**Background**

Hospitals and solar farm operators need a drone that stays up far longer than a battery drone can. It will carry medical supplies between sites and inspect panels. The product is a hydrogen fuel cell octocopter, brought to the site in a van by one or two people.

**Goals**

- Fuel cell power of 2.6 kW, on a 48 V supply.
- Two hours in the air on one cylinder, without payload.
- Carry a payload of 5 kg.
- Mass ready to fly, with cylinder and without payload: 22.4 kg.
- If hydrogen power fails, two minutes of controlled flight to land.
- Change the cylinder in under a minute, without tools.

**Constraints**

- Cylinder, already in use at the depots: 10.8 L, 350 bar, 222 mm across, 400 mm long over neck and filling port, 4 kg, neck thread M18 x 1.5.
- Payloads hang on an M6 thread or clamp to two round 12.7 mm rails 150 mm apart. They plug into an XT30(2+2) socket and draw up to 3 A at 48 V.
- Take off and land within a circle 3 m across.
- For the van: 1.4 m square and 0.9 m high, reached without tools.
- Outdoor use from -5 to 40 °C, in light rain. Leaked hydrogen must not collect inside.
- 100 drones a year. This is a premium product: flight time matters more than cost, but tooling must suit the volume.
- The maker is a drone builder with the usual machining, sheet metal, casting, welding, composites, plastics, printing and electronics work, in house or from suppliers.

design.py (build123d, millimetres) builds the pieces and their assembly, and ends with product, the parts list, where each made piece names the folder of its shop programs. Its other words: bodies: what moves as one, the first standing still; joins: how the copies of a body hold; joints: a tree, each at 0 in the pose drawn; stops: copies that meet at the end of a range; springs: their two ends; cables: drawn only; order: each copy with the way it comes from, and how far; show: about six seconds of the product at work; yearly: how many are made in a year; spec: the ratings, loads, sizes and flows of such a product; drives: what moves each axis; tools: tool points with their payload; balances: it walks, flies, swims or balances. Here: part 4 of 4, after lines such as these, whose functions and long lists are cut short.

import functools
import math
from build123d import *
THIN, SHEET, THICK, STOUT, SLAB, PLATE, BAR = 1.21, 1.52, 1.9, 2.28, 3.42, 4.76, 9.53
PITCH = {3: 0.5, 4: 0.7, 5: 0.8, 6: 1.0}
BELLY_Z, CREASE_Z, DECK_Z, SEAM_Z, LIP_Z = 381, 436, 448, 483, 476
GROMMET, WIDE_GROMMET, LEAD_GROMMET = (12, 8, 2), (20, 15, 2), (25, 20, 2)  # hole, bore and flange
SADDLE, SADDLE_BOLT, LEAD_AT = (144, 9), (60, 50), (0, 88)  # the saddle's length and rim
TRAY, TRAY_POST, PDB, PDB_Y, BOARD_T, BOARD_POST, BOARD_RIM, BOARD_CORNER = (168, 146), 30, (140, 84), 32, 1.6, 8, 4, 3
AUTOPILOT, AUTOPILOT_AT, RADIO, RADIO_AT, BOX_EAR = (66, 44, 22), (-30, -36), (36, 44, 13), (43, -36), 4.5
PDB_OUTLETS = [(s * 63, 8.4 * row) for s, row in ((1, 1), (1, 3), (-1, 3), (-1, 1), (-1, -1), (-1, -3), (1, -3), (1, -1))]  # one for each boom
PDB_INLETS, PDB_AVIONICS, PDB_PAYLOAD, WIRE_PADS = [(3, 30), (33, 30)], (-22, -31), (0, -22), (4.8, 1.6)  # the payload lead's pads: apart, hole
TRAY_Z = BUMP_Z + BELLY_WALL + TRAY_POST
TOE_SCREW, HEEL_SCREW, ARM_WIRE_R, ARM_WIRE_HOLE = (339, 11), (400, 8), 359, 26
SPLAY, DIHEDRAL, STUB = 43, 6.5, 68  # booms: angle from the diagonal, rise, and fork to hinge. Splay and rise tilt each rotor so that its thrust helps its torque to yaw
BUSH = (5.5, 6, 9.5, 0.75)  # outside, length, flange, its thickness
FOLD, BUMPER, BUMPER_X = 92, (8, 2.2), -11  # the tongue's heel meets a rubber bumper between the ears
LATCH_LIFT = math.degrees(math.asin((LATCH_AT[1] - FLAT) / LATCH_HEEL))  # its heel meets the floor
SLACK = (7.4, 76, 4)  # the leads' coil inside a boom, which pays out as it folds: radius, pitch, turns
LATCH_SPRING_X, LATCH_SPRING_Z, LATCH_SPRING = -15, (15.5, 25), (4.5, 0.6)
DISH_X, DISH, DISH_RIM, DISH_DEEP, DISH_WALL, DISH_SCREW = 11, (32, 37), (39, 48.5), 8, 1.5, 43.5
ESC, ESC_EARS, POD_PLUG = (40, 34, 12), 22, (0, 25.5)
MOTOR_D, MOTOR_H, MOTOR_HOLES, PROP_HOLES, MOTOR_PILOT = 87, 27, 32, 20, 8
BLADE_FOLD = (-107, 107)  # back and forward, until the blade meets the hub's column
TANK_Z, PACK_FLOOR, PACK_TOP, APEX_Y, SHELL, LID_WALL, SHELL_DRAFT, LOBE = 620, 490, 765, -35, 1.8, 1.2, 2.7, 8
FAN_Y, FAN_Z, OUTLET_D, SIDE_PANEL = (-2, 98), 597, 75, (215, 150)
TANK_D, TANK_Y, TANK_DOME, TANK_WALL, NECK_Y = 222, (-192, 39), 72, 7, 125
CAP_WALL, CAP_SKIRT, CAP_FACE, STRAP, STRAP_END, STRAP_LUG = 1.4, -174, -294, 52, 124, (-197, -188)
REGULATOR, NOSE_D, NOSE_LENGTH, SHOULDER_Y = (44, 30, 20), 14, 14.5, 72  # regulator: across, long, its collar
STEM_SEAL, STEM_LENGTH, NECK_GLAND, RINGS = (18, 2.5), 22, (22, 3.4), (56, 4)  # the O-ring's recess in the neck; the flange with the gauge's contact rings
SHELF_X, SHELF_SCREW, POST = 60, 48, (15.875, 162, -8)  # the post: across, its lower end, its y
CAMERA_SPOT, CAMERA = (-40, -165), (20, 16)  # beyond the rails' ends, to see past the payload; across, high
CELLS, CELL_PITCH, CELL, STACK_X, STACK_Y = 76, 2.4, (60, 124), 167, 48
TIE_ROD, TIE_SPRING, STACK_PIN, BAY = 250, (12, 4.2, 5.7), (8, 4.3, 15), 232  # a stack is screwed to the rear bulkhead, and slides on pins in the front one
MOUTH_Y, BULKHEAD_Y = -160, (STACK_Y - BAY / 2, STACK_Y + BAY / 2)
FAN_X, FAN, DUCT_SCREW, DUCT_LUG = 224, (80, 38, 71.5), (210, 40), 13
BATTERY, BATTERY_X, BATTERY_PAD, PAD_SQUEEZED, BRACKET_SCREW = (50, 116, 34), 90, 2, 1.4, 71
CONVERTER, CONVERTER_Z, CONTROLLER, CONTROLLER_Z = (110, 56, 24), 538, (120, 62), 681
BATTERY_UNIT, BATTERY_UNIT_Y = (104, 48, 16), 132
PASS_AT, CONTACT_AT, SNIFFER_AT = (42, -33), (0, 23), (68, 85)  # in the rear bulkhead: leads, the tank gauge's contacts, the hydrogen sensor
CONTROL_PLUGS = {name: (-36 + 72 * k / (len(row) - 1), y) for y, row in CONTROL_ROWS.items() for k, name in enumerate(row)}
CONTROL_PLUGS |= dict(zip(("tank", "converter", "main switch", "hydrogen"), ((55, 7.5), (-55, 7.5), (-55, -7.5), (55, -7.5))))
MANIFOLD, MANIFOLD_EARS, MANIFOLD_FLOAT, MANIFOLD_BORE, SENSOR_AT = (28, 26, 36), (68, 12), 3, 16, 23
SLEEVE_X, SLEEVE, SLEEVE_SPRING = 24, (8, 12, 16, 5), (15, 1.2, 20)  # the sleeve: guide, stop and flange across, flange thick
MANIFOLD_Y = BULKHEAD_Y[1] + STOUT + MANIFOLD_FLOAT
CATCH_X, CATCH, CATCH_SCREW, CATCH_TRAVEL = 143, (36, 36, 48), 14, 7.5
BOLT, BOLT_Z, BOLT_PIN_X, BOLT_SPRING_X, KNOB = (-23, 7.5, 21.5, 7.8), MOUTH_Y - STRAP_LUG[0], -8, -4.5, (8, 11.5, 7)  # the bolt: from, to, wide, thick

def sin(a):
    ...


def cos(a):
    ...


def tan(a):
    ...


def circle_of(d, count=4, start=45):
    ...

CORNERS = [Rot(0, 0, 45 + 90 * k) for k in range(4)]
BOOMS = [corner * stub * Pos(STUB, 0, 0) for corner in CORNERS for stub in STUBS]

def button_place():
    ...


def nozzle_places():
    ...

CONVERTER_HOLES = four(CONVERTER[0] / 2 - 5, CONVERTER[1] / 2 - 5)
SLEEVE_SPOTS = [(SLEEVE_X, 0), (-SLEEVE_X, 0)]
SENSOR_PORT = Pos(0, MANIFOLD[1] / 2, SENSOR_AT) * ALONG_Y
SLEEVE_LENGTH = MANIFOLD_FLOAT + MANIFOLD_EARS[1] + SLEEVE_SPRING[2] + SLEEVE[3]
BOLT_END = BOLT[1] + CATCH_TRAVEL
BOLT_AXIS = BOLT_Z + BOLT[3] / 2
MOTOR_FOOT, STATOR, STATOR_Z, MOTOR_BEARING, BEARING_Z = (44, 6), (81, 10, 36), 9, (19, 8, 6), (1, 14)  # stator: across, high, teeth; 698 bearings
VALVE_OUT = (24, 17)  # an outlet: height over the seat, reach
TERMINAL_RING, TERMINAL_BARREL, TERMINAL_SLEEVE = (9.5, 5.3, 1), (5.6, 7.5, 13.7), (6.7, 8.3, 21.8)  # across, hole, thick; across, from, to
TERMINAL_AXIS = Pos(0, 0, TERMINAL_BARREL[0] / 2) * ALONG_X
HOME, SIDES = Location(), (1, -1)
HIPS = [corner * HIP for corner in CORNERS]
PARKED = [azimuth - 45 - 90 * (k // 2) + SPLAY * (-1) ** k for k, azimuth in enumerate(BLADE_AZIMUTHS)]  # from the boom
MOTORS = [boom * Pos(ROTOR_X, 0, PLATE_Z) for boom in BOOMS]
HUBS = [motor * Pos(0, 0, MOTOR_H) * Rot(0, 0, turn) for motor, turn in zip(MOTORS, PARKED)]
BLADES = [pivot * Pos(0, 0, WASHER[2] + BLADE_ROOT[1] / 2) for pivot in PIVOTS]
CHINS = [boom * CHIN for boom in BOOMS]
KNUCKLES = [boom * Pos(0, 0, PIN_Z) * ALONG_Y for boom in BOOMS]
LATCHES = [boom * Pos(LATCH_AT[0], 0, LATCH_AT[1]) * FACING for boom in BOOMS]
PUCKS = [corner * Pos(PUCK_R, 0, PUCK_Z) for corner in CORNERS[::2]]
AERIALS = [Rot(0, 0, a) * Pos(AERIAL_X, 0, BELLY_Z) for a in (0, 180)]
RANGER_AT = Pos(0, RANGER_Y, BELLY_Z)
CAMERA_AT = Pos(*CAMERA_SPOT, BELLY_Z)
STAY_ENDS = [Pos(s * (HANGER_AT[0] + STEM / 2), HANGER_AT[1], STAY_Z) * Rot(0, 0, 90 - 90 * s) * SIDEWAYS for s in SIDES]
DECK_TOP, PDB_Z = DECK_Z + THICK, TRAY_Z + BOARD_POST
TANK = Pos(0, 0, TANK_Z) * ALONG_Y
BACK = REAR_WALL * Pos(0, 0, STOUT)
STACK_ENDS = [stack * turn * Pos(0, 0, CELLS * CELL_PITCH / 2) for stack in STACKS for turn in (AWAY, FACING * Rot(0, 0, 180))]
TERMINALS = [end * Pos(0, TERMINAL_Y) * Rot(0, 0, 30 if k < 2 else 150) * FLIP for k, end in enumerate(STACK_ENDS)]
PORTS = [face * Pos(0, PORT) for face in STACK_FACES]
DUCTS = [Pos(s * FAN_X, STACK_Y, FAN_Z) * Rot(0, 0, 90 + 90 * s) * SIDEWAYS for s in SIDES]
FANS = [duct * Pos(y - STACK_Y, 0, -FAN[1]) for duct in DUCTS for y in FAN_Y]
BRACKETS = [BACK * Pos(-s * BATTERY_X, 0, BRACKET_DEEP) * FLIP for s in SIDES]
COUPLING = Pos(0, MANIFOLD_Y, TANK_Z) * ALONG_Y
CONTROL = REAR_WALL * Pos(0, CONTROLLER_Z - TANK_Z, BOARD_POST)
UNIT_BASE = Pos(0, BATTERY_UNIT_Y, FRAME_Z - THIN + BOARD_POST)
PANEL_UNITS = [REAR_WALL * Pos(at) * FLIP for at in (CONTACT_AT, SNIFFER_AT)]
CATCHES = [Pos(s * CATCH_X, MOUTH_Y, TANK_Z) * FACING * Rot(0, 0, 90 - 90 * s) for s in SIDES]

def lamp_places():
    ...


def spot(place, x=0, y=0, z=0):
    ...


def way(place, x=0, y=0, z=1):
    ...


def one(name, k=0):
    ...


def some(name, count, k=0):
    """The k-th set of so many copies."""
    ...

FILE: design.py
def put(copies, place=HOME, toward=(0, 0, 1), travel=30):
    return {"put": [copies] if isinstance(copies, str) else copies, "from": way(place, *toward), "travel": travel}


def built(name, first, *steps):
    return {"group": name, "steps": [{"put": [first] if isinstance(first, str) else first}, *steps]}


def made(finish, material, *names):
    return {name: {"folder": name.lower().replace(" ", "_"), "material": material, "finish": finish} for name in names}


def standard(code, *names, **more):
    return {name: {"bought": code, **more} for name in names}


def unit(name, finish, grams, *threads, material=None):
    return {"bought": name, "finish": finish, "grams": grams, **({"threads": list(threads)} if threads else {}), **({"material": material} if material else {})}


def thread(male, d, start, end, at=(0, 0), pitch=None):
    return {"male": male, "d": d, "pitch": pitch or PITCH[d], "from": [*at, start], "to": [*at, end]}


WHITE, BLACK, DARK, BARE = "#e9e9e4 paint", "#17181a plastic", "#1b1c1e paint", "aluminium"
NYLON, ALLOY, SHEET_ALLOY = "PA6-GF30", "aluminium 6061-T6", "aluminium 5052-H32"
MOTOR, SPEED_CONTROLLER = "brushless outrunner motor 8110, 100 KV, 48 V, 36 slots, sensorless, 1000 W", "brushless speed controller 12S, 48 V 40 A, sensorless, with heat sink, XT60 inlet and XT30 service plug"
FAN_UNIT, BUTTON, PLUG = "axial fan 80 x 80 x 38 with brushless motor, 12 V 18 W, 200 m3/h", "panel push button 12 mm, momentary, flush, 2 A", "QS8 anti-spark panel plug and socket, 120 A, 250 A peak, with data pins"
CRIMP = "crimp ring terminal M5, yellow, 4-6 mm2"
pieces = {
    **made(WHITE, NYLON, "Lower body", "Upper body", "Leg", "Lower arm shell", "Upper arm shell", "Antenna arm shell", "Lower boom shell", "Upper boom shell"),
    **made("#1d1e21 plastic", NYLON, "Pod dish"),
    **made("#7a2a1c rubber", "rubber EPDM", "Foot pad"),
    **made(WHITE, ALLOY, "Fork hinge half", "Boom hinge half"),
    **made(BARE, ALLOY, "Latch", "Heel plate", "Hip plate", "Horn tie", "Avionics tray", "Catch ring", "End plate", "Manifold", "Guide sleeve"),
    **made("black anodised", ALLOY, "Horn plate", "Motor plate", "Propeller hub", "Hub cap", "Deck", "Saddle", "Cleat", "Rail hanger", "Payload rail", "Cross bar", "Stay"),
    **made("#4a3524 paint", ALLOY, "Payload shelf", "Payload post"),
    **made(BARE, SHEET_ALLOY, "Floor channel", "Mouth ring", "Front bulkhead", "Rear bulkhead", "Battery bracket"),
    **made("stainless steel", "stainless steel 304", "Latch spring", "Catch spring", "Manifold spring"),
    **made(BLACK, "ASA", "Pack tub"),
    **made("#e6ebf0 plastic", "ASA", "Pack lid"),
    **made(DARK, "PA12", "Top panel", "Vent hood"),
    **made(BLACK, "PA12", "Right side panel", "Left side panel", "Nose grille", "Tank cap", "Tank shoulder", "Catch housing", "Catch bolt", "Fan duct"),
    **made("#8d948f plastic", "PA12", "Right lamp window", "Left lamp window", "Nose lamp window"),
    **made("white plastic", "acetal (POM)", "Guide rod"),
    **made("titanium", "titanium grade 2", "Tie rod"),
    **made("gold", "copper", "Current collector"),
    **made("white plastic", "acetal (POM)", "End insulator"),
    **made("dark grey foam", "foam", "Air filter", "Battery pad", "Edge pad", "Duct gasket"),
    **made("green", "FR4", "Distribution board", "Control board"),
    **{f"{hand} blade": unit(f"carbon fibre folding propeller blade 28 x 9.2, {hand.lower()}", "#1d1e21 plastic", 42, material="carbon fibre") for hand in ("Clockwise", "Anticlockwise")},
    "Boom tube": unit("roll-wrapped carbon fibre tube 27 x 25, 395 long", BLACK, 50, material="carbon fibre"),
    "Arm tube": unit("roll-wrapped carbon fibre tube 35 x 33, 110 long", BLACK, 18, material="carbon fibre"),
    "Motor stator": unit(MOTOR, "dark grey paint", 92, *[thread(False, 4, 0, MOTOR_FOOT[1], at) for at in circle_of(MOTOR_HOLES)]),
    "Motor winding": unit(MOTOR, "copper", 52),
    "Motor bearing": unit(MOTOR, "steel", 7),
    "Motor rotor": unit(MOTOR, DARK, 82, *[thread(False, 3, MOTOR_H, MOTOR_H - 6, at) for at in circle_of(PROP_HOLES)]),
    "Speed controller": unit(SPEED_CONTROLLER, "#3a3c40 paint", 52, *[thread(False, 3, 0, 5, (s * ESC_EARS, 0)) for s in SIDES]),
    "Speed controller plug": unit(SPEED_CONTROLLER, "yellow plastic", 2),
    "Satellite antenna": unit("GNSS antenna with receiver and compass, 5 V 0.3 W", BLACK, 18),
    "Radio aerial": unit("rod aerial 2.4 GHz on an M8 bulkhead mount", BLACK, 24, thread(True, 8, 0, 9, pitch=0.75)),
    "Range sensor": unit("laser range sensor 12 m, 5 V 0.4 W, M8 stud", "white plastic", 9, thread(True, 8, 0, 9, pitch=0.75)),
    "Landing camera": unit("landing camera that tracks a ground mark, 5 V 1 W, M8 stud", BLACK, 20, thread(True, 8, 0, 9, pitch=0.75)),
    "Payload socket": unit("payload socket XT30(2+2) in a housing, 48 V 15 A and two data contacts", BLACK, 16),
    "Flight controller": unit("flight controller with damped inertial sensors and barometer, 5 V 4 W", "#d8641c paint", 75),
    "Radio": unit("command and telemetry radio 2.4 GHz, 5 V 3 W", "grey paint", 30),
    "Power socket": unit(PLUG, BLACK, 22),
    "Power plug": unit(PLUG, BLACK, 18),
    "Cell block": unit("PEM fuel cell block, 76 open-cathode cells, 40 to 74 V, 1300 W, with thermistor", "#55585c paint", 1150),
    "Fan frame": unit(FAN_UNIT, BLACK, 90),
    "Fan rotor": unit(FAN_UNIT, "dark grey plastic", 60),
    "Battery": unit("lithium polymer battery 6S, 22.2 V 2.6 Ah, 60 C, with balance lead and thermistor", "#2a4f9c plastic", 400),
    "Power converter": unit("fuel cell converter, 40 to 74 V in, 48 V 60 A out with enable input, and an always-on 12 V 8 A stage fed from the 48 V bus, with battery charger, fuse and RS-485 metering", "grey paint", 240, *[thread(False, 3, 0, 7, at) for at in CONVERTER_HOLES]),
    "Battery management unit": unit("battery protection and management unit 12S, 200 A MOSFET main switch, with pre-charge, fuse, balancer, wake input and RS-485", "grey paint", 150),
    "Gauge contact": unit("sprung two-pole contact, 24 V 1 A, M8 stud", BLACK, 3, thread(True, 8, 0, -7, pitch=0.75)),
    "Hydrogen sensor": unit("hydrogen leak sensor 0 to 4 vol%, 5 V 0.3 W, M8 stud", "stainless steel", 9, thread(True, 8, 0, -7, pitch=0.75)),
    "Hydrogen tank": unit("carbon composite hydrogen cylinder 10.8 L, 350 bar, type 4", "#232426 plastic", 4000, thread(False, 18, NECK_Y - NECK_GLAND[1], NECK_Y - STEM_LENGTH - 2, pitch=1.5), material="carbon fibre"),
    "Regulator": unit("hydrogen regulator 350 to 0.6 bar, with shut-off valve, relief, 400 bar transducer and M18 x 1.5 stem", BARE, 260,
                      thread(True, 18, NECK_Y - NECK_GLAND[1], NECK_Y - STEM_LENGTH, pitch=1.5)),
    "Supply valve": unit("hydrogen solenoid valve 2/2, normally closed, 12 V 3 W, M5, two 4 mm outlets", "stainless steel", 42, thread(True, 5, 0, -4)),
    "Purge valve": unit("hydrogen solenoid valve 2/2, normally closed, 12 V 3 W, M5, 4 mm outlet", "stainless steel", 38, thread(True, 5, 0, -4)),
    "Pressure sensor": unit("pressure sensor 0 to 2 bar, 5 V, M5", "stainless steel", 16, thread(True, 5, 0, -4)),
    "Feed fitting": unit("push-in pneumatic fitting M5, 4 mm tube, straight, 10 bar", "nickel", 7.6, thread(True, 5, 0, -4), material="brass"),
    "Drain nozzle": unit("bulkhead nozzle M6 x 0.75 for 4 mm tube", BLACK, 1, thread(True, 6, 0, -7, pitch=0.75)),
    "Nozzle nut": unit("thin panel nut M6x0.75, hexagon 8, 2 thick, brass", "nickel", 0.5, thread(False, 6, 0, 2, pitch=0.75), material="brass"),
    **dict.fromkeys(("Stud nut", "Sensor nut"), unit("thin panel nut M8x0.75, hexagon 10, 2 thick, brass", "nickel", 0.7, thread(False, 8, 0, 2, pitch=0.75), material="brass")),
    "Power button body": unit(BUTTON, "blackened steel", 5, thread(True, 12, 0, -12, pitch=0.75), material="stainless steel 304"),
    "Power button": unit(BUTTON, "blackened steel", 0.8, material="stainless steel 304"),
    "Button nut": unit("panel nut M12x0.75, hexagon 14, 3 thick, brass", "nickel", 1.1, thread(False, 12, 0, 3, pitch=0.75), material="brass"),
    "Tray post": unit("brass pillar M4 x 30, stud and socket", "brass", 10.8, thread(True, 4, -1, -8), thread(False, 4, TRAY_POST, TRAY_POST - 8), material="brass"),
    "Hinge bush": unit("flanged plain bush 4 x 5.5 x 6, flange 9.5, wrapped bronze with PTFE", "bronze", 0.85, material="phosphor bronze"),
    **{f"{name} limiter": unit(f"compression limiter for {size}, aluminium", BARE, grams, material=ALLOY) for name, size, grams in (
        ("Leg", "M4, flanged, 6.1 long", 0.3), ("Toe", "M4, flanged, 7.2 long", 0.35), ("Heel", "M4, 4.7 long", 0.2), ("Frame", "M4, flanged, 1.8 long", 0.15), ("Pack", "M5, 1.8 long", 0.1))},
    "Stack spacer": unit("aluminium spacer for M4, 8 x 15, plain", BARE, 1.4, material=ALLOY),
    "Tie spring": unit("pack of disc springs 12 x 4.2 x 0.6, 1200 N at 5.7 high, 6.6 when free", "blackened steel", 4.2, material="spring steel"),
    "Guide pad": unit("foam rubber sleeve 10.6 x 19, 60 long", "dark grey foam", 1.5, material="foam"),
    "Seam strip": unit("self-adhesive EPDM strip 14 x 1.2, 1.7 m", "black rubber", 32, material="rubber EPDM"),
    "Slip washer": unit("ptfe washer 8.4 x 16 x 0.5", "white plastic", 0.16, material="PTFE"),
    "Pusher pin": unit("slotted spring pin ISO 8752 3 x 12, stainless", "stainless steel", 0.4, material="stainless steel 304"),
    "Catch pin": unit("slotted spring pin ISO 8752 3 x 30, stainless", "stainless steel", 1, material="stainless steel 304"),
    "Hinge pin": unit("hardened dowel pin 4 m6 x 24, stainless, ISO 8734 C1", "ground steel", 2.3, material="stainless steel 420"),
    "Ring terminal": unit(CRIMP, "tin", 1.41, material="copper, tinned"),
    "Terminal sleeve": unit(CRIMP, "yellow plastic", 0.19, material="pvc"),
    "Wave washer": {**unit("light wave spring 8.4 x 16, three waves of 0.2 strip, 1.5 high when free, 40 N/mm", "stainless steel", 0.25, material="stainless spring steel 301"), "flexible": True},
    "Rail plug": unit("rubber end plug for a 12.7 tube", "black rubber", 1, material="rubber"),
    **{f"{name} grommet": {**unit(f"rubber grommet for a {hole} mm hole, {hole} x {bore}, {panel} mm panel", "black rubber", grams, material="rubber"), "flexible": True}
       for name, (hole, bore, _), panel, grams in (("Lead", LEAD_GROMMET, 2, 2.2), ("Bulkhead", WIDE_GROMMET, 2, 1.9), ("Belly", GROMMET, 2, 0.95), ("Stack", GROMMET, 1.5, 0.9))},
    "Lid washer": unit("self-adhesive rubber washer 4.2 x 11 x 3.5", "black rubber", 0.4, material="rubber"),
    **standard("ISO4762 M4x12", "Leg screw"), **standard("ISO4762 M4x14", "Toe screw"), **standard("ISO4762 M4x16", "Heel screw"), **standard("ISO4762 M4x20", "Long leg screw"),
    **standard("ISO4762 M4x22", "Spacer screw"), **standard("ISO4762 M4x45", "Sleeve screw"), **standard("ISO4762 M5x20", "Saddle screw"), **standard("ISO4762 M3x55", "Catch screw"),
    **standard("ISO10642 M4x14", "Horn screw"), **standard("FOOT 8x2.2", "Fold bumper"),
    **standard("ISO4762 M3x35", "Propeller screw", finish="blackened steel"), **standard("ISO7380 M3x5", "Dish screw", finish="blackened steel"),
    **standard("ISO7380 M3x6", "Controller screw", "Board screw", "Avionics screw", "Converter screw", "Unit screw", finish="blackened steel"), **standard("ISO7380 M3x8", "Shelf screw", finish="blackened steel"),
    **standard("ISO7380 M4x6", "Bracket screw"), **standard("ISO7380 M4x10", "Lid screw", finish="stainless steel"), **standard("ISO7380 M4x18", "Stay screw", finish="blackened steel"),
    **standard("ISO7380 M4x8", "Motor screw", "Tray screw", "Deck screw", finish="blackened steel"),
    **standard("ISO7380 M4x10", "Pivot screw", "Frame screw", "Stack screw", finish="blackened steel"), **standard("ISO7380 M4x12", "Fan screw", "Rear guide screw"), **standard("ISO7380 M4x14", "Front guide screw"),
    **standard("ISO7380 M5x10", "Cleat screw", "Pack screw", "Terminal screw"), **standard("ISO7380 M5x12", "Post screw"),
    **standard("TAPPING 2.9x9.5", "Socket screw", "Duct screw"), **standard("TAPPING 2.9x13", "Plate screw"), **standard("ISO4026 M3x4", "Rail set screw"),
    **standard("ISO2338 3x16", "Latch pin"),
    **standard("INSERT M3x4", "Pod insert"), **standard("INSERT M4x6", "Deck insert"), **standard("STANDOFF M3x8", "Board standoff", "Unit standoff"),
    **standard("CLINCH M3", "Tray nut", "Catch nut"), **standard("CLINCH M4", "Ear nut", "Frame nut", "Bulkhead nut"),
    **standard("ISO10511 M4", "Tie nut", "Fan nut"), **standard("ISO7040 M5", "Terminal nut"),
    **standard("LED 5", "Status lamp"), **standard("ORING 18x2.5", "Stem seal"), **standard("ORING 11x1.5", "Nose seal"), **standard("ORING 7x1.5", "Header seal", "Port seal"),
}

bodies, joins, joints, stops, springs, drives, order = {"frame": ["Lower body-1"]}, [], [], [], [], [], []
UPWARD, DOWNWARD, FORWARD, BACKWARD, OUTWARD, INWARD = (0, 0, 1), (0, 0, -1), (0, -1, 0), (0, 1, 0), (1, 0, 0), (-1, 0, 0)


def join(how, host, *copies):
    joins.extend([copy, host, how] for copy in copies)


def joint(name, kind, on, place, axis=(0, 0, 1), **more):
    joints.append({"name": name, "type": kind, "on": on, "moves": name, "at": spot(place), "axis": way(place, *axis), **more})


def stop(name, at, *between):
    stops.append({"joint": name, "at": at, "between": list(between)})


# Centre body, legs, payload frame and avionics
join("glue", "Upper body-1", "Lower body-1", *some("Horn plate", 4))
join("glue", "Lower body-1", *some("Hip plate", 4))
join("press", "Payload rail-1", "Rail plug-1", "Rail plug-4")
join("press", "Payload rail-2", "Rail plug-2", "Rail plug-3")
join("press", "Upper body-1", *some("Deck insert", 8))  # the knurled inserts are melted in
join("press", "Avionics tray-1", *some("Board standoff", 4), *some("Tray nut", 4))
horns = []
for k in range(4):
    horns += [built(f"horn {k + 1}", one("Horn plate", k), put(some("Horn tie", 2, k), toward=DOWNWARD), put(some("Horn screw", 2, k))), put(f"@horn {k + 1}", toward=DOWNWARD, travel=60)]
order += [{"put": ["Lower body-1"]}, *[put(one("Hip plate", k), hip, travel=10) | {"path": [[10 * v for v in way(hip)], [0, 0, 120]]} for k, hip in enumerate(HIPS)],
          built("upper body", "Upper body-1", *horns, put(some("Deck insert", 8))), put("@upper body", travel=90)]
for k, hip in enumerate(HIPS):
    join("glue", one("Leg", k), one("Foot pad", k))
    order += [built(f"leg {k + 1}", one("Leg", k), put(one("Foot pad", k), hip, DOWNWARD)), put(f"@leg {k + 1}", hip, DOWNWARD),
              put(some("Leg limiter", 4, k), hip, DOWNWARD, 10), put(some("Leg screw", 2, k) + some("Long leg screw", 2, k), hip, DOWNWARD, 22)]
order += [
    put(some("Radio aerial", 2) + ["Range sensor-1", "Landing camera-1"], toward=DOWNWARD), put(some("Stud nut", 2), travel=90), {"put": ["Stud nut-3"], "path": [[0, 0, 20], [0, 60, 0], [0, 0, 70]]},
    {"put": ["Stud nut-4"], "path": [[0, 0, 20], [0, 75, 0], [0, 0, 70]]},
    put("Belly grommet-1", toward=DOWNWARD),
    built("payload frame", "Payload shelf-1", put(some("Cross bar", 2), toward=DOWNWARD), put(some("Shelf screw", 4)), put("Payload post-1", toward=DOWNWARD), put("Post screw-1"),
          put("Rail hanger-4", toward=OUTWARD), put("Rail hanger-3", toward=INWARD), put(some("Payload rail", 2), toward=FORWARD, travel=300), put(some("Rail hanger", 2), toward=BACKWARD, travel=100),
          put(some("Rail plug", 2), toward=BACKWARD), put(some("Rail plug", 2, 1), toward=FORWARD), put(some("Rail set screw", 8), toward=DOWNWARD),
          put("Stay-1", toward=BACKWARD), put("Payload socket-1", toward=OUTWARD), put("Stay screw-1", toward=OUTWARD), put("Stay screw-2", toward=INWARD)),
    put("@payload frame", toward=DOWNWARD), put(some("Tray post", 4), travel=90),
    built("avionics", "Avionics tray-1", put(some("Board standoff", 4) + some("Tray nut", 4), toward=DOWNWARD), put(["Distribution board-1", "Flight controller-1", "Radio-1"]),
          put(some("Board screw", 4) + some("Avionics screw", 4))),
    put("@avionics", travel=90), put(some("Tray screw", 4), travel=60)]

# Arms
for k, corner in enumerate(CORNERS):
    low, high = one("Lower arm shell", k), one("Upper arm shell" if k % 2 else "Antenna arm shell", k // 2)
    join("glue", low, high, one("Heel plate", k), one("Arm tube", k), *some("Fork hinge half", 2, k))
    join("glue", high, one("Arm tube", k), *some("Fork hinge half", 2, k), *([] if k % 2 else [one("Satellite antenna", k // 2)]))
    steps = [put(one("Heel plate", k), travel=10) | {"path": [[20 * v for v in way(corner, -1, 0, 0.3)], [0, 0, 120]]}, put(one("Arm tube", k), travel=60)]
    for j in (2 * k, 2 * k + 1):
        half, boom = one("Fork hinge half", j), BOOMS[j]
        join("press", half, *some("Hinge bush", 2, j), one("Latch pin", j))
        join("glue", half, one("Fold bumper", j))
        bushes = [{"put": [bush], "path": [[s * (BUSH[1] - 0.5) * v for v in way(boom, 0, 1, 0)], [15 * v for v in way(boom, 0, 0, -1)]]} for bush, s in zip(some("Hinge bush", 2, j), SIDES)]
        steps += [built(f"fork hinge {j + 1}", half, *bushes, put(one("Fold bumper", j), boom, DOWNWARD)), put(f"@fork hinge {j + 1}", travel=60)]
    order += [built(f"arm {k + 1}", low, *steps, put(high, corner, (-tan(DIHEDRAL), 0, cos(SPLAY)), 60), *([] if k % 2 else [put(one("Satellite antenna", k // 2))])), put(some("Heel limiter", 2, k)), put(f"@arm {k + 1}"),
              put(some("Toe limiter", 2, k)), put(some("Toe screw", 2, k)), put(some("Heel screw", 2, k), toward=DOWNWARD, travel=20)]

# Booms, drives and propellers
ROTOR_SPEED = 3600 * 6  # degrees a second
ACROSS = [(90 - turn) % 180 for turn in PARKED]  # a propeller lies across its boom before that folds
for k, boom in enumerate(BOOMS):
    fold, latch, rotor = f"boom {k + 1}", f"latch {k + 1}", f"rotor {k + 1}"
    low, high, fixed, moving, hub = (one(name, k) for name in ("Lower boom shell", "Upper boom shell", "Fork hinge half", "Boom hinge half", "Propeller hub"))
    motor = [one("Motor stator", k), one("Motor winding", k), *some("Motor bearing", 2, k)]
    control = [one("Speed controller", k), one("Speed controller plug", k)]
    blades = [one("Anticlockwise blade" if k % 2 else "Clockwise blade", k // 2 + 4 * j) for j in range(2)]
    bodies[fold] = [low, high, moving, one("Hinge pin", k), one("Boom tube", k), one("Motor plate", k), one("Pod dish", k), *motor, *control, *some("Motor screw", 4, k), *some("Plate screw", 4, k),
                    *[copy for name in ("Pod insert", "Dish screw", "Controller screw") for copy in some(name, 2, k)]]
    bodies[latch] = [one("Latch", k)]
    bodies[rotor] = [one("Motor rotor", k), hub, one("Hub cap", k), *some("Propeller screw", 4, k), *[copy for name in ("Slip washer", "Wave washer", "Pivot screw") for copy in some(name, 2, k)]]
    join("glue", low, high, moving, one("Boom tube", k))
    join("glue", high, moving, one("Boom tube", k))
    join("glue", moving, one("Boom tube", k))
    join("press", low, *some("Pod insert", 2, k))  # melted in
    join("press", moving, one("Hinge pin", k))
    joint(latch, "hinge", "frame", LATCHES[k], range=[0, LATCH_LIFT])
    joint(fold, "hinge", "frame", KNUCKLES[k], range=[0, FOLD], after={latch: LATCH_LIFT, rotor: ACROSS[k]}, holds_by=[one("Latch", k), moving])
    joint(rotor, "hinge", fold, HUBS[k])
    stop(latch, 0, one("Latch", k), moving)
    stop(latch, LATCH_LIFT, one("Latch", k), fixed)
    stop(fold, 0, moving, fixed)
    stop(fold, FOLD, moving, one("Fold bumper", k))
    springs.append({"copy": one("Latch spring", k), "from": ["frame", spot(boom, LATCH_SPRING_X, 0, LATCH_SPRING_Z[0])], "to": [latch, spot(boom, LATCH_SPRING_X, 0, LATCH_SPRING_Z[1])]})
    drives.append({"joint": rotor, "by": [one("Motor stator", k), one("Motor rotor", k)], "rated": 1.2, "peak": 2.6, "speed": ROTOR_SPEED})
    for j, blade in enumerate(blades):
        name = f"blade {k + 1}{'ab'[j]}"
        bodies[name] = [blade]
        joint(name, "hinge", rotor, BLADES[2 * k + j], (0, 0, 1 if k % 2 else -1), range=list(BLADE_FOLD), holds_by=[one("Wave washer", 2 * k + j), blade])
        for at in BLADE_FOLD:
            stop(name, at, blade, hub)
    order += [
        built(fold, high,
              built(f"motor {k + 1}", one("Motor plate", k), put([*motor, one("Motor rotor", k)], boom), put(some("Motor screw", 4, k), boom, DOWNWARD)), put(f"@motor {k + 1}", boom, DOWNWARD, 70),
              put(some("Plate screw", 4, k), boom, DOWNWARD), built(f"spar {k + 1}", moving, put(one("Boom tube", k), boom, OUTWARD, 40)), put(f"@spar {k + 1}", boom, DOWNWARD, 40),
              built(f"lower boom {k + 1}", low, put(some("Pod insert", 2, k), CHINS[k], DOWNWARD)), put(f"@lower boom {k + 1}", boom, DOWNWARD, 70),
              built(f"dish {k + 1}", one("Pod dish", k), put(control, CHINS[k]), put(some("Controller screw", 2, k), CHINS[k], DOWNWARD)), put(f"@dish {k + 1}", CHINS[k], DOWNWARD),
              put(some("Dish screw", 2, k), CHINS[k], DOWNWARD)),
        put(f"@{fold}", boom, OUTWARD), put(one("Hinge pin", k), boom, BACKWARD), put(one("Latch spring", k), boom), put(one("Latch", k), boom), put(one("Latch pin", k), boom, BACKWARD),
        built(f"propeller {k + 1}", hub, put(some("Slip washer", 2, k), boom), put(blades, boom), put(some("Wave washer", 2, k), boom), put(one("Hub cap", k), boom), put(some("Pivot screw", 2, k), boom)),
        put(f"@propeller {k + 1}", boom), put(some("Propeller screw", 4, k), boom, travel=40)]

join("glue", "Pack tub-1", "Right side panel-1", "Left side panel-1", "Nose grille-1", "Right lamp window-1", "Left lamp window-1", "Nose lamp window-1", "Seam strip-1")
join("glue", "Pack lid-1", "Top panel-1", "Vent hood-1")
join("glue", "Front bulkhead-1", *some("Lid washer", 2))
join("glue", "Rear bulkhead-1", *some("Lid washer", 2, 1))
join("glue", "Hydrogen tank-1", "Tank cap-1", "Tank shoulder-1")
join("press", "Floor channel-1", *some("Unit standoff", 4))
join("press", "Catch ring-1", *some("Catch nut", 4))
join("press", "Mouth ring-1", *some("Frame nut", 2))
join("press", "Front bulkhead-1", *some("Frame nut", 2, 1), *some("Ear nut", 2))
join("press", "Rear bulkhead-1", *some("Frame nut", 2, 2), *some("Ear nut", 2, 1), *some("Bulkhead nut", 6), *some("Board standoff", 4, 1))
join("press", "Manifold-1", "Pusher pin-1")
join("press", "Power socket-1", "Power plug-1")  # plugged in by hand, and held by its contacts
stacks, catches, ducts, lamps = [], [], [], []
for k, (name, inside) in enumerate((("Right", 30), ("Left", 30), ("Nose", -40))):
    join("glue", f"{name} lamp window-1", one("Status lamp", k))
    lamps += [built(f"lamp {k + 1}", f"{name} lamp window-1", put(one("Status lamp", k), lamp_places()[k], DOWNWARD)), {"put": [f"@lamp {k + 1}"], "path": [[0, inside, 0], [0, 0, 250]]}]

for k, s in enumerate(SIDES):
    name, bolt, housing = f"catch {k + 1}", one("Catch bolt", k), one("Catch housing", k)
    bodies[name] = [bolt]
    join("glue", one("Cell block", k), one("Air filter", k))  # on hook-and-loop strips, so that it can be changed
    join("glue", one("Battery bracket", k), one("Battery pad", k), *some("Edge pad", 4, k))
    join("glue", "Rear bulkhead-1", one("Battery pad", k + 2))
    join("glue", one("Cell block", k), one("Duct gasket", k))
    join("press", one("Guide rod", k), one("Guide pad", k), one("Guide pad", k + 2))
    join("press", housing, one("Catch pin", k))
    joint(name, "slide", "frame", CATCHES[k] * Pos(0, 0, BOLT_AXIS), OUTWARD, range=[0, CATCH_TRAVEL])
    stop(name, 0, bolt, one("Catch pin", k))
    stop(name, CATCH_TRAVEL, bolt, housing)
    springs.append({"copy": one("Catch spring", k), "from": [name, spot(CATCHES[k], BOLT_SPRING_X, 0, BOLT_AXIS)], "to": ["frame", spot(CATCHES[k], BOLT_END, 0, BOLT_AXIS)]})
    springs.append({"copy": one("Manifold spring", k), "from": ["manifold", spot(BACK, *SLEEVE_SPOTS[k], MANIFOLD_FLOAT + MANIFOLD_EARS[1])], "to": ["frame", spot(BACK, *SLEEVE_SPOTS[k], SLEEVE_LENGTH - SLEEVE[3])]})
    layers = []
    for j in (2 * k, 2 * k + 1):
        layers += [put(some("Header seal", 2, j), STACK_ENDS[j]), *[put(one(layer, j), STACK_ENDS[j]) for layer in ("Current collector", "End insulator", "Port seal", "End plate")]]
        layers += [put([one("Ring terminal", j), one("Terminal sleeve", j)], TERMINALS[j]), put(one("Terminal screw", j), TERMINALS[j], DOWNWARD), put(one("Terminal nut", j), TERMINALS[j])]
    nuts = [{"put": [one("Fan nut", 8 * k + j) for j in row], "path": [[12 * s, 0, 0], [0, 0, 50 * up]]} for row, up in (((0, 1, 4, 5), 1), ((2, 3, 6, 7), -1))]
    stacks += [built(f"stack {k + 1}", one("Cell block", k), *layers, put(some("Tie rod", 4, k), toward=BACKWARD, travel=TIE_ROD), put(some("Tie spring", 4, k), toward=FORWARD),
                     *[put(some("Tie nut", 4, j), STACK_ENDS[j]) for j in (2 * k, 2 * k + 1)], put(some("Stack spacer", 4, k), toward=FORWARD), put(some("Spacer screw", 4, k), toward=FORWARD),
                     put(one("Air filter", k), DUCTS[k]), put(one("Duct gasket", k), DUCTS[k], DOWNWARD), put(one("Feed fitting", k), toward=BACKWARD)), put(f"@stack {k + 1}", toward=BACKWARD)]
    ducts += [built(f"duct {k + 1}", one("Fan duct", k), *[put([one("Fan frame", j), one("Fan rotor", j)], DUCTS[k], DOWNWARD) for j in (2 * k, 2 * k + 1)], put(some("Fan screw", 8, k), DUCTS[k]), *nuts),
              put(f"@duct {k + 1}", DUCTS[k], DOWNWARD), built(f"bracket {k + 1}", one("Battery bracket", k), put([one("Battery pad", k), *some("Edge pad", 4, k)], BRACKETS[k], travel=50),
                                                          put(one("Battery", k), BRACKETS[k], travel=50)),
              put(one("Battery pad", k + 2), toward=BACKWARD), put(f"@bracket {k + 1}", toward=BACKWARD)]
    catches += [built(name, housing, put(one("Catch spring", k), CATCHES[k], INWARD, 40), put(bolt, CATCHES[k], INWARD, 40), put(one("Catch pin", k), CATCHES[k], BACKWARD, 40)), put(f"@{name}", toward=FORWARD, travel=60)]
for k, fan in enumerate(FANS):
    bodies[f"fan {k + 1}"] = [one("Fan rotor", k)]
    joint(f"fan {k + 1}", "hinge", "frame", fan)
    drives.append({"joint": f"fan {k + 1}", "by": [one("Fan frame", k), one("Fan rotor", k)], "rated": 0.015, "peak": 0.03, "speed": 8000 * 6})
TANK_OUT = MANIFOLD_Y + NOSE_LENGTH - STRAP_LUG[0] + 20
OPEN = {"catch 1": CATCH_TRAVEL, "catch 2": CATCH_TRAVEL}
bodies |= {"tank": ["Hydrogen tank-1", "Tank cap-1", "Tank shoulder-1", "Regulator-1", "Stem seal-1", "Nose seal-1"], "manifold": ["Manifold-1", "Pusher pin-1", "Supply valve-1", "Pressure sensor-1"], "button": ["Power button-1"]}
joint("tank", "slide", "frame", TANK, DOWNWARD, range=[0, TANK_OUT], comes_out=True, after=OPEN, holds_by=["Catch bolt-1", "Tank cap-1"])
joint("manifold", "slide", "frame", COUPLING, range=[-MANIFOLD_FLOAT, MANIFOLD_FLOAT], after={**OPEN, "tank": 30})
joint("button", "slide", "frame", button_place(), DOWNWARD, range=[0, 1.5])
stop("tank", 0, "Regulator-1", "Manifold-1")
stop("manifold", -MANIFOLD_FLOAT, "Manifold-1", "Rear bulkhead-1")
stop("manifold", MANIFOLD_FLOAT, "Manifold-1", "Guide sleeve-1")
order += [
    built("deck", "Deck-1", put(some("Cleat", 2)), put(some("Cleat screw", 4), toward=DOWNWARD), put(["Power socket-1", "Power plug-1"]), put(some("Socket screw", 2))),
    put("@deck"), put(some("Deck screw", 8)),
    built("pack", "Pack tub-1", put("Lead grommet-1", toward=DOWNWARD), put(some("Saddle", 2), toward=DOWNWARD), put(some("Pack limiter", 4)),
          built("floor", "Floor channel-1", put(some("Unit standoff", 4), toward=DOWNWARD), put("Battery management unit-1"), put(some("Unit screw", 4))), put("@floor", travel=300), put(some("Pack screw", 4)),
          *[put(one("Drain nozzle", k), place) for k, place in enumerate(nozzle_places())], *[put(one("Nozzle nut", k), place, DOWNWARD, 15) for k, place in enumerate(nozzle_places())],
          *lamps, put(["Power button body-1", "Power button-1"], button_place()), put("Button nut-1", button_place(), DOWNWARD, 24),
          built("pack frame", "Front bulkhead-1", put(some("Frame nut", 2, 1), travel=8), put(some("Ear nut", 2), toward=DOWNWARD, travel=8), put(some("Stack grommet", 8), toward=FORWARD), *stacks,
                put(some("Guide rod", 4), toward=FORWARD, travel=260), put(some("Guide pad", 2), toward=FORWARD, travel=90), put(some("Guide pad", 2, 1), toward=BACKWARD, travel=220),
                built("rear bulkhead", "Rear bulkhead-1", put(some("Frame nut", 2, 2), travel=8), put(some("Ear nut", 2, 1), toward=DOWNWARD, travel=8),
                      put(some("Bulkhead nut", 6) + some("Board standoff", 4, 1), toward=FORWARD), put(["Gauge contact-1", "Hydrogen sensor-1"], toward=FORWARD), put(some("Sensor nut", 2), toward=BACKWARD),
                      put([*some("Bulkhead grommet", 2), "Power converter-1", "Control board-1"], toward=BACKWARD),
                      put(some("Converter screw", 4), toward=FORWARD), put(some("Board screw", 4, 1), toward=BACKWARD),
                      built("manifold", "Manifold-1", put("Pusher pin-1", toward=FORWARD), put("Pressure sensor-1", toward=DOWNWARD)), put("@manifold", toward=BACKWARD),
                      put(some("Manifold spring", 2), toward=BACKWARD), put(some("Guide sleeve", 2), toward=BACKWARD, travel=40), put(some("Sleeve screw", 2), toward=BACKWARD, travel=50), put("Supply valve-1", toward=BACKWARD)),
                put("@rear bulkhead", toward=BACKWARD), put(some("Stack screw", 8) + some("Rear guide screw", 4), toward=BACKWARD), put(some("Purge valve", 2), toward=FORWARD),
                built("catch ring", "Catch ring-1", put(some("Catch nut", 4), toward=BACKWARD)), put("@catch ring", toward=FORWARD), built("mouth ring", "Mouth ring-1", put(some("Frame nut", 2), travel=8)), put("@mouth ring", toward=FORWARD, travel=40),
                put(some("Front guide screw", 4), toward=FORWARD), *ducts,
                put(some("Duct screw", 4), toward=FORWARD), put(some("Duct screw", 4, 1), toward=BACKWARD), put(some("Bracket screw", 4), toward=BACKWARD)),
          put("@pack frame", travel=300), put(some("Frame limiter", 6), toward=DOWNWARD), put(some("Frame screw", 6), toward=DOWNWARD),
          *catches, put(some("Catch screw", 4), toward=FORWARD, travel=60), put("Seam strip-1", travel=120),
          put("Right side panel-1", toward=OUTWARD, travel=50), put("Left side panel-1", toward=INWARD, travel=50), put("Nose grille-1", toward=BACKWARD)),
    put("@pack", travel=60), put(some("Saddle screw", 2), toward=OUTWARD), put(some("Saddle screw", 2, 1), toward=INWARD),
    built("lid", "Pack lid-1", put("Top panel-1"), put("Vent hood-1")), put(some("Lid washer", 4)), put("@lid", travel=120), put(some("Lid screw", 4)),
    built("tank", "Hydrogen tank-1", put("Tank cap-1", toward=FORWARD, travel=120), put("Tank shoulder-1", toward=BACKWARD, travel=70), put("Stem seal-1", toward=BACKWARD),
          put("Regulator-1", toward=BACKWARD), put("Nose seal-1", toward=BACKWARD)),
    put("@tank", toward=FORWARD, travel=TANK_OUT) | {"aside": {one("Catch bolt", k): [s * CATCH_TRAVEL, 0, 0] for k, s in enumerate(SIDES)}}]

# Supply rails
#   40 to 74 V, 2 x 33 A   each stack's collectors to the converter
#   48 V, 60 A             converter to the bus, at the battery management unit's load terminals
#   44 to 50 V, 156 A      two batteries in series to the bus, through that unit's fuse and main switch; they carry what the converter can't
#   bus, 90 A (192 peak)   16 mm2 through the QS8 plug to the distribution board. Hover with full load takes 62 A
#   bus, 11 A (24 peak)    from there, behind a 30 A fuse, 2.5 mm2 with XT60 plugs to each speed controller
#   bus, 3 A               a branch from there, behind a 5 A fuse, 0.75 mm2 to the payload's XT30 socket; no drive current passes it
#   12 V, 8 A              from the bus, through the converter's always-on stage, to the control board, whose MOSFETs switch four fans, the supply valve and two purge valves; the tank's transducer
#   5 V, 0.2 A             the control board's regulator: its processor, pressure sensor, hydrogen sensor, two thermistors, button and three lamps
#   5 V, 2 A               the distribution board's regulator: flight controller, radio, two satellite antennas, range sensor and landing camera
# Each motor hangs on its speed controller by three phases with bullet plugs, and each speed controller on the flight controller by a signal lead.
# The button wakes the main switch. The batteries then feed the control board, which holds the switch on, opens the supply valve and enables the converter's 48 V stage.
# A long press drops switch and converter, which cuts the drives; the supply valve shuts without power.
# The control board reports tank pressure, leaks, and the volts and amps of stacks and batteries (over RS-485 from converter and management unit) to the flight controller.
# Both boards get a conformal coat after their test, and the booms' leads a braided sleeve through the hinge
cables = []
RED, SLEEVED, GREY, HOSE = "red rubber", "black rubber", "grey rubber", "blue plastic"


def lead(d, finish, *points, start=None, end=None):
    """A cable through points; the name of a body among them holds for those that follow."""
    body, route = "frame", []
    for point in points:
        if isinstance(point, str):
            body = point
        else:
            route.append((body, Vector(point)))
    legs = [(b - a).normalized() for (_, a), (_, b) in zip(route, route[1:])]
    ways = [Vector(start or legs[0]), *[a + b for a, b in zip(legs, legs[1:])], Vector(end or legs[-1])]
    cables.append({"d": d, "finish": finish, "through": [[body, [round(v, 2) for v in point], [round(v, 4) for v in to.normalized()]] for (body, point), to in zip(route, ways)]})


PDB_TOP, BOX_Z = Pos(0, PDB_Y, PDB_Z + BOARD_T), TRAY_Z + THIN
PILOT_TOP, UNIT_TOP = Pos(*AUTOPILOT_AT, BOX_Z + AUTOPILOT[2]), UNIT_BASE * Pos(0, 0, BATTERY_UNIT[2])


def through(side, x, z):
    """Forward through a grommet of the rear bulkhead, so far off its middle."""
    return [(side * (PASS_AT[0] + x), BULKHEAD_Y[1] + run, TANK_Z + PASS_AT[1] + z - drop) for run, drop in ((6, 0), (-5, 0), (-26, 8))]


def up_the_arm(corner, y, lift):
    hole = [spot(corner, ARM_WIRE_R - 0.8 * (lift + 2) + run, y, z) for run, z in ((-4, 471), (5, 489))]
    return [*[spot(corner, r, y, z + lift) for r, z in ((170, 432), (260, 427), (324, 436))], *hole, spot(corner, 400, y, 513 + lift)]


for k, boom in enumerate(BOOMS):
    corner, s, body = CORNERS[k // 2], 1 if k % 2 else -1, f"boom {k + 1}"
    out = Vector(way(corner, *OUTWARD))
    for d, finish, lift, first in ((7, SLEEVED, -2, spot(PDB_TOP, *PDB_OUTLETS[k])), (2, GREY, 4, spot(PILOT_TOP, *(14 * out + Vector(2 * s, 0, 0))))):
        y, (radius, pitch, turns) = 3 * lift, SLACK
        coiled = [spot(boom, 62 + pitch * n / 8, math.copysign(radius, lift) * sin(45 * n), math.copysign(radius, lift) * cos(45 * n)) for n in range(8 * turns + 1)]
        lead(d, finish, first, *[Vector(*first[:2], 436) + run * out for run in (26, 45)], *up_the_arm(corner, 4 * s, lift), spot(corner, 495, 4.5 * s, 563 + lift), spot(boom, -40, 0, lift),
             body, spot(boom, 24, 0, lift), *coiled, spot(boom, 412, 0, lift), spot(CHINS[k], -ESC[0] / 2, y, DISH_DEEP + 9), start=UPWARD)
    for n, r in enumerate((33, 37, 41)):  # long enough to be plugged with the dish off
        round_pod = [spot(MOTORS[k], r * cos(a), r * sin(a), -9) for a in range(240, 119, -30)]
        lead(3.2, SLEEVED, body, spot(CHINS[k], 4 * n - 4, -ESC[1] / 2, DISH_DEEP + 9), *round_pod, spot(MOTORS[k], 34 * cos(96 - 7 * n), 34 * sin(96 - 7 * n), STATOR_Z - 1.8), start=way(CHINS[k], *FORWARD), end=way(boom))
for corner, puck in zip(CORNERS[::2], PUCKS):
    out = Vector(way(corner, *OUTWARD))
    first = PILOT_TOP.position + 22 * out
    lead(2, GREY, first, first + 14 * out + (0, 0, 13), first + 40 * out + (0, 0, 15), *up_the_arm(corner, 0, 6), spot(corner, 470, 0, 555), spot(corner, 494, 0, 574), spot(puck, 0, 0, -4), start=UPWARD, end=UPWARD)
lead(2, RED, spot(PDB_TOP, *PDB_AVIONICS), (-22, -8, 434), spot(PILOT_TOP, 8, 18), start=UPWARD, end=DOWNWARD)
lead(2, GREY, (AUTOPILOT_AT[0] + AUTOPILOT[0] / 2, -48, BOX_Z + 8), (RADIO_AT[0] - RADIO[0] / 2, -48, BOX_Z + 8))
lead(3, GREY, (-10, AUTOPILOT_AT[1] - AUTOPILOT[1] / 2, BOX_Z + 12), (-3, -114, 409), spot(RANGER_AT, z=9), start=FORWARD, end=DOWNWARD)
lead(3, GREY, (CAMERA_SPOT[0], AUTOPILOT_AT[1] - AUTOPILOT[1] / 2, BOX_Z + 12), (CAMERA_SPOT[0], CAMERA_SPOT[1] + 16, 409), spot(CAMERA_AT, z=9), start=FORWARD, end=DOWNWARD)
lead(2, SLEEVED, (RADIO_AT[0] + RADIO[0] / 2, -24, BOX_Z + 8), (96, -8, 409), spot(AERIALS[0], z=9), start=OUTWARD, end=DOWNWARD)
lead(2, SLEEVED, (RADIO_AT[0], RADIO_AT[1] + RADIO[1] / 2, BOX_Z + 5), (33, -3, 405), (-60, 2, 404.5), (-98, 1, 404), spot(AERIALS[1], z=9), start=BACKWARD, end=DOWNWARD)
lead(3.5, SLEEVED, (PDB_PAYLOAD[0], PDB_Y + PDB_PAYLOAD[1], PDB_Z), (0, 0, BELLY_Z + 1), (22, 8, 357), (100, 30, 362), (122, 50, 352), (112, 63, 351), spot(STAY_ENDS[0], 0, 16, 13), start=DOWNWARD, end=INWARD)
for s, finish, inlet in zip((-1, 1), (RED, SLEEVED), PDB_INLETS):  # slack lets the deck stand aside, and the pack be lifted, while they are connected
    x, y = LEAD_AT[0] + 4.6 * s, LEAD_AT[1]
    lead(8.2, finish, (x, y, DECK_TOP - 10), (x + 4 * s, y + 24, 409), (40 * s, y + 70, 404), (84 * s, y + 42, 412), (62 * s, y, 421), spot(PDB_TOP, inlet[0] + 8 * s, inlet[1] + 4, 12), start=DOWNWARD)
    lead(8.2, finish, spot(UNIT_TOP, 26 * s, 12), (15 * s, 116, 545), (x, y, 515), (x, y, DECK_TOP + 18), start=UPWARD, end=DOWNWARD)
    lead(6.2, finish, (10 * s, BULKHEAD_Y[1] + STOUT, CONVERTER_Z), spot(UNIT_TOP, 10 * s, 12), start=FORWARD, end=DOWNWARD)
    side = s * (BATTERY_X - BATTERY[0] / 2)
    lead(6.5, finish, (side, 192, 586), *through(s, 0, 0), spot(UNIT_TOP, 38 * s, -6), start=(-s, 0, 0), end=DOWNWARD)
    lead(3, GREY, (side, 186, 579), *through(s, 3, -4.5), spot(UNIT_TOP, 36 * s, 6), start=(-s, 0, 0), end=DOWNWARD)  # balance and thermistor
lead(6.5, RED, *[(s * (BATTERY_X - BATTERY[0] / 2), 196, 574) for s in SIDES])
lead(2, GREY, (LEAD_AT[0], LEAD_AT[1] - 6, DECK_TOP - 10), (-20, 74, 430), (-90, 96, 430), (-110, 40, 426), (-50, 10, 441), spot(PILOT_TOP, 0, 19), start=DOWNWARD, end=DOWNWARD)


def from_control(name, d, *points, end=None):
    lead(d, GREY, spot(CONTROL, *CONTROL_PLUGS[name], BOARD_T), *points, start=BACKWARD, end=end)


for k, (s, side) in enumerate(zip(SIDES, ("right", "left"))):
    on = lambda *points: [(s * x, y, z) for x, y, z in points]
    (top, bottom), wall, barrel = TERMINALS[2 * k:2 * k + 2], CONVERTER[0] / 2, (TERMINAL_BARREL[2], 0, TERMINAL_BARREL[0] / 2)
    lead(4.5, RED, spot(top, *barrel), spot(top * TERMINAL_AXIS, z=TERMINAL_SLEEVE[2] + 2), *on((129, 154, 700), (130, 184, 692), (132, 200, 660), (130, 196, 590), (105, 184, 542), (wall, 176, 541)), start=way(top, *OUTWARD), end=(-s, 0, 0))
    lead(4.5, SLEEVED, spot(bottom, *barrel), spot(bottom * TERMINAL_AXIS, z=TERMINAL_SLEEVE[2] + 2), *on((130, -26, 497), (127, 4, 500), (128, 90, 505), (106, 164, 505), (80, 180, 522), (wall, 176, 526)), start=way(bottom, *OUTWARD), end=(-s, 0, 0))
    lane = lambda n: on((52 + 2 * n, 202 + 3 * n, 702), (98, 204 + 3 * n, 694), (118 + 3 * n, 176, 689), (118 + 3 * n, -66, 689))
    for y in FAN_Y:
        shift = 3 * (y == FAN_Y[0])
        from_control(f"{side} fans", 2.5, *on((70, 198 + shift, 708), (150, 208 + shift, 698), (226 + shift, 184, 668), (243 + shift, y + 30, 658), (243, y, FAN_Z + FAN[0] / 2)), end=DOWNWARD)
    from_control(f"{side} purge", 2, *lane(0), *on((152, -98, 640)), spot(PORTS[2 * k + 1], 0, -7.5, VALVE_OUT[0] + 20), end=DOWNWARD)
    from_control(f"{side} cells", 1.5, *lane(1)[:3], *on((150, 128, 688), (STACK_X, 112, FAN_Z + CELL[1] / 2)), end=DOWNWARD)
    from_control(f"{side} lamp", 1.5, *lane(2), *on((134, -104, 640), (128, -136, 574)), spot(lamp_places()[k], z=-4), end=way(lamp_places()[k]))
    lead(4, HOSE, "manifold", spot(COUPLING, s * VALVE_OUT[1], 0, MANIFOLD[2] + VALVE_OUT[0]), "frame", *on((125, 226, 640)), spot(PORTS[2 * k], z=16.7), start=(s, 0, 0), end=FORWARD)
    lead(4, HOSE, spot(PORTS[2 * k + 1], 0, VALVE_OUT[1], VALVE_OUT[0]), spot(nozzle_places()[k], z=-7), start=DOWNWARD, end=way(nozzle_places()[k]))
    lead(4, "#d9dccf rubber", spot(nozzle_places()[k], z=12), spot(nozzle_places()[k], z=30))  # a short tube lets the water drip clear
from_control("button", 2, (44, 200, 676), (96, 214, 690), (127, 176, 686), (127, -66, 686), (131, -100, 630), (114, -126, 542), spot(button_place(), z=-23), end=way(button_place()))
from_control("nose lamp", 1.5, (-16, 230, 660), (-2, 285, 628), spot(lamp_places()[2], z=-4), end=way(lamp_places()[2]))
from_control("supply valve", 2, (-4, 230, 654), "manifold", spot(COUPLING, 0, -7.5, MANIFOLD[2] + VALVE_OUT[0] + 20), end=DOWNWARD)
from_control("pressure", 2, (14, 206, 650), (38, 214, 620), (26, 196, 590), "manifold", spot(COUPLING * SENSOR_PORT, 6.5, 0, 19), end=INWARD)
from_control("link", 2, (40, 190, 646), (41, 186, 606), *through(1, -2, 5), (22, 124, 560), (0, 94, 526), (LEAD_AT[0], LEAD_AT[1] - 6, 505), (LEAD_AT[0], LEAD_AT[1] - 6, DECK_TOP + 18), end=DOWNWARD)
from_control("main switch", 3, (54, 190, 660), (48, 188, 610), *through(1, 3, 4.5), spot(UNIT_TOP, 30, -14), end=DOWNWARD)
from_control("converter", 3, (53, 198, 670), (50, 206, 630), (38, 192, 592), (30, 182, CONVERTER_Z + CONVERTER[1] / 2), end=DOWNWARD)
from_control("tank", 2, (-48, 198, 680), (-16, 196, 648), spot(PANEL_UNITS[0], z=-7), end=FORWARD)
from_control("hydrogen", 2, (-55, 192, 682), (-63, 190, 702), spot(PANEL_UNITS[1], z=-7), end=FORWARD)
from_control("power", 3.5, (-42, 194, 644), (-40, 200, 606), (-28, 182, CONVERTER_Z + CONVERTER[1] / 2), end=DOWNWARD)


def one_a_fork(name, value):
    return {f"{name} {k + 1}": value for k in range(0, 8, 2)}


def running(turns):
    return {f"rotor {k + 1}": ACROSS[k] + 360 * turns * (1 if k % 2 else -1) for k in range(8)} | {f"fan {k + 1}": 720 * turns for k in range(4)}


product = {
    "name": "Hydrogen fuel cell octocopter drone", "yearly": 100, "balances": True,
    "pieces": pieces, "bodies": bodies, "joins": joins, "joints": joints, "stops": stops, "springs": springs, "drives": drives, "cables": cables, "order": order,
    "tools": [{"on": "Payload post-1", "at": [0, POST[2], POST[1]], "payload_kg": 5}],
    "show": [{"move": OPEN | one_a_fork("latch", LATCH_LIFT) | running(0), "seconds": 0.4}, {"move": one_a_fork("boom", FOLD) | {"tank": 220}, "seconds": 0.9},
             {"move": one_a_fork("boom", 0) | {"tank": 0}, "seconds": 0.9}, {"move": dict.fromkeys(OPEN, 0) | one_a_fork("latch", 0), "seconds": 0.2},
             {"move": running(1), "light": True, "seconds": 0.9}, {"move": running(6), "seconds": 2.9, "steady": True}],
    "spec": {"grams": 22400, "volts": 48, "watts": 2600, "run_hours": 2, "use": "outdoor", "celsius": [-5, 40],
             "flows": [{"of": "hydrogen", "bar": 0.6, "in": spot(TANK, z=NECK_Y + REGULATOR[1]), "out": spot(COUPLING, VALVE_OUT[1] - 2, 0, MANIFOLD[2] + VALVE_OUT[0]), "bore": 1.5}]},
}
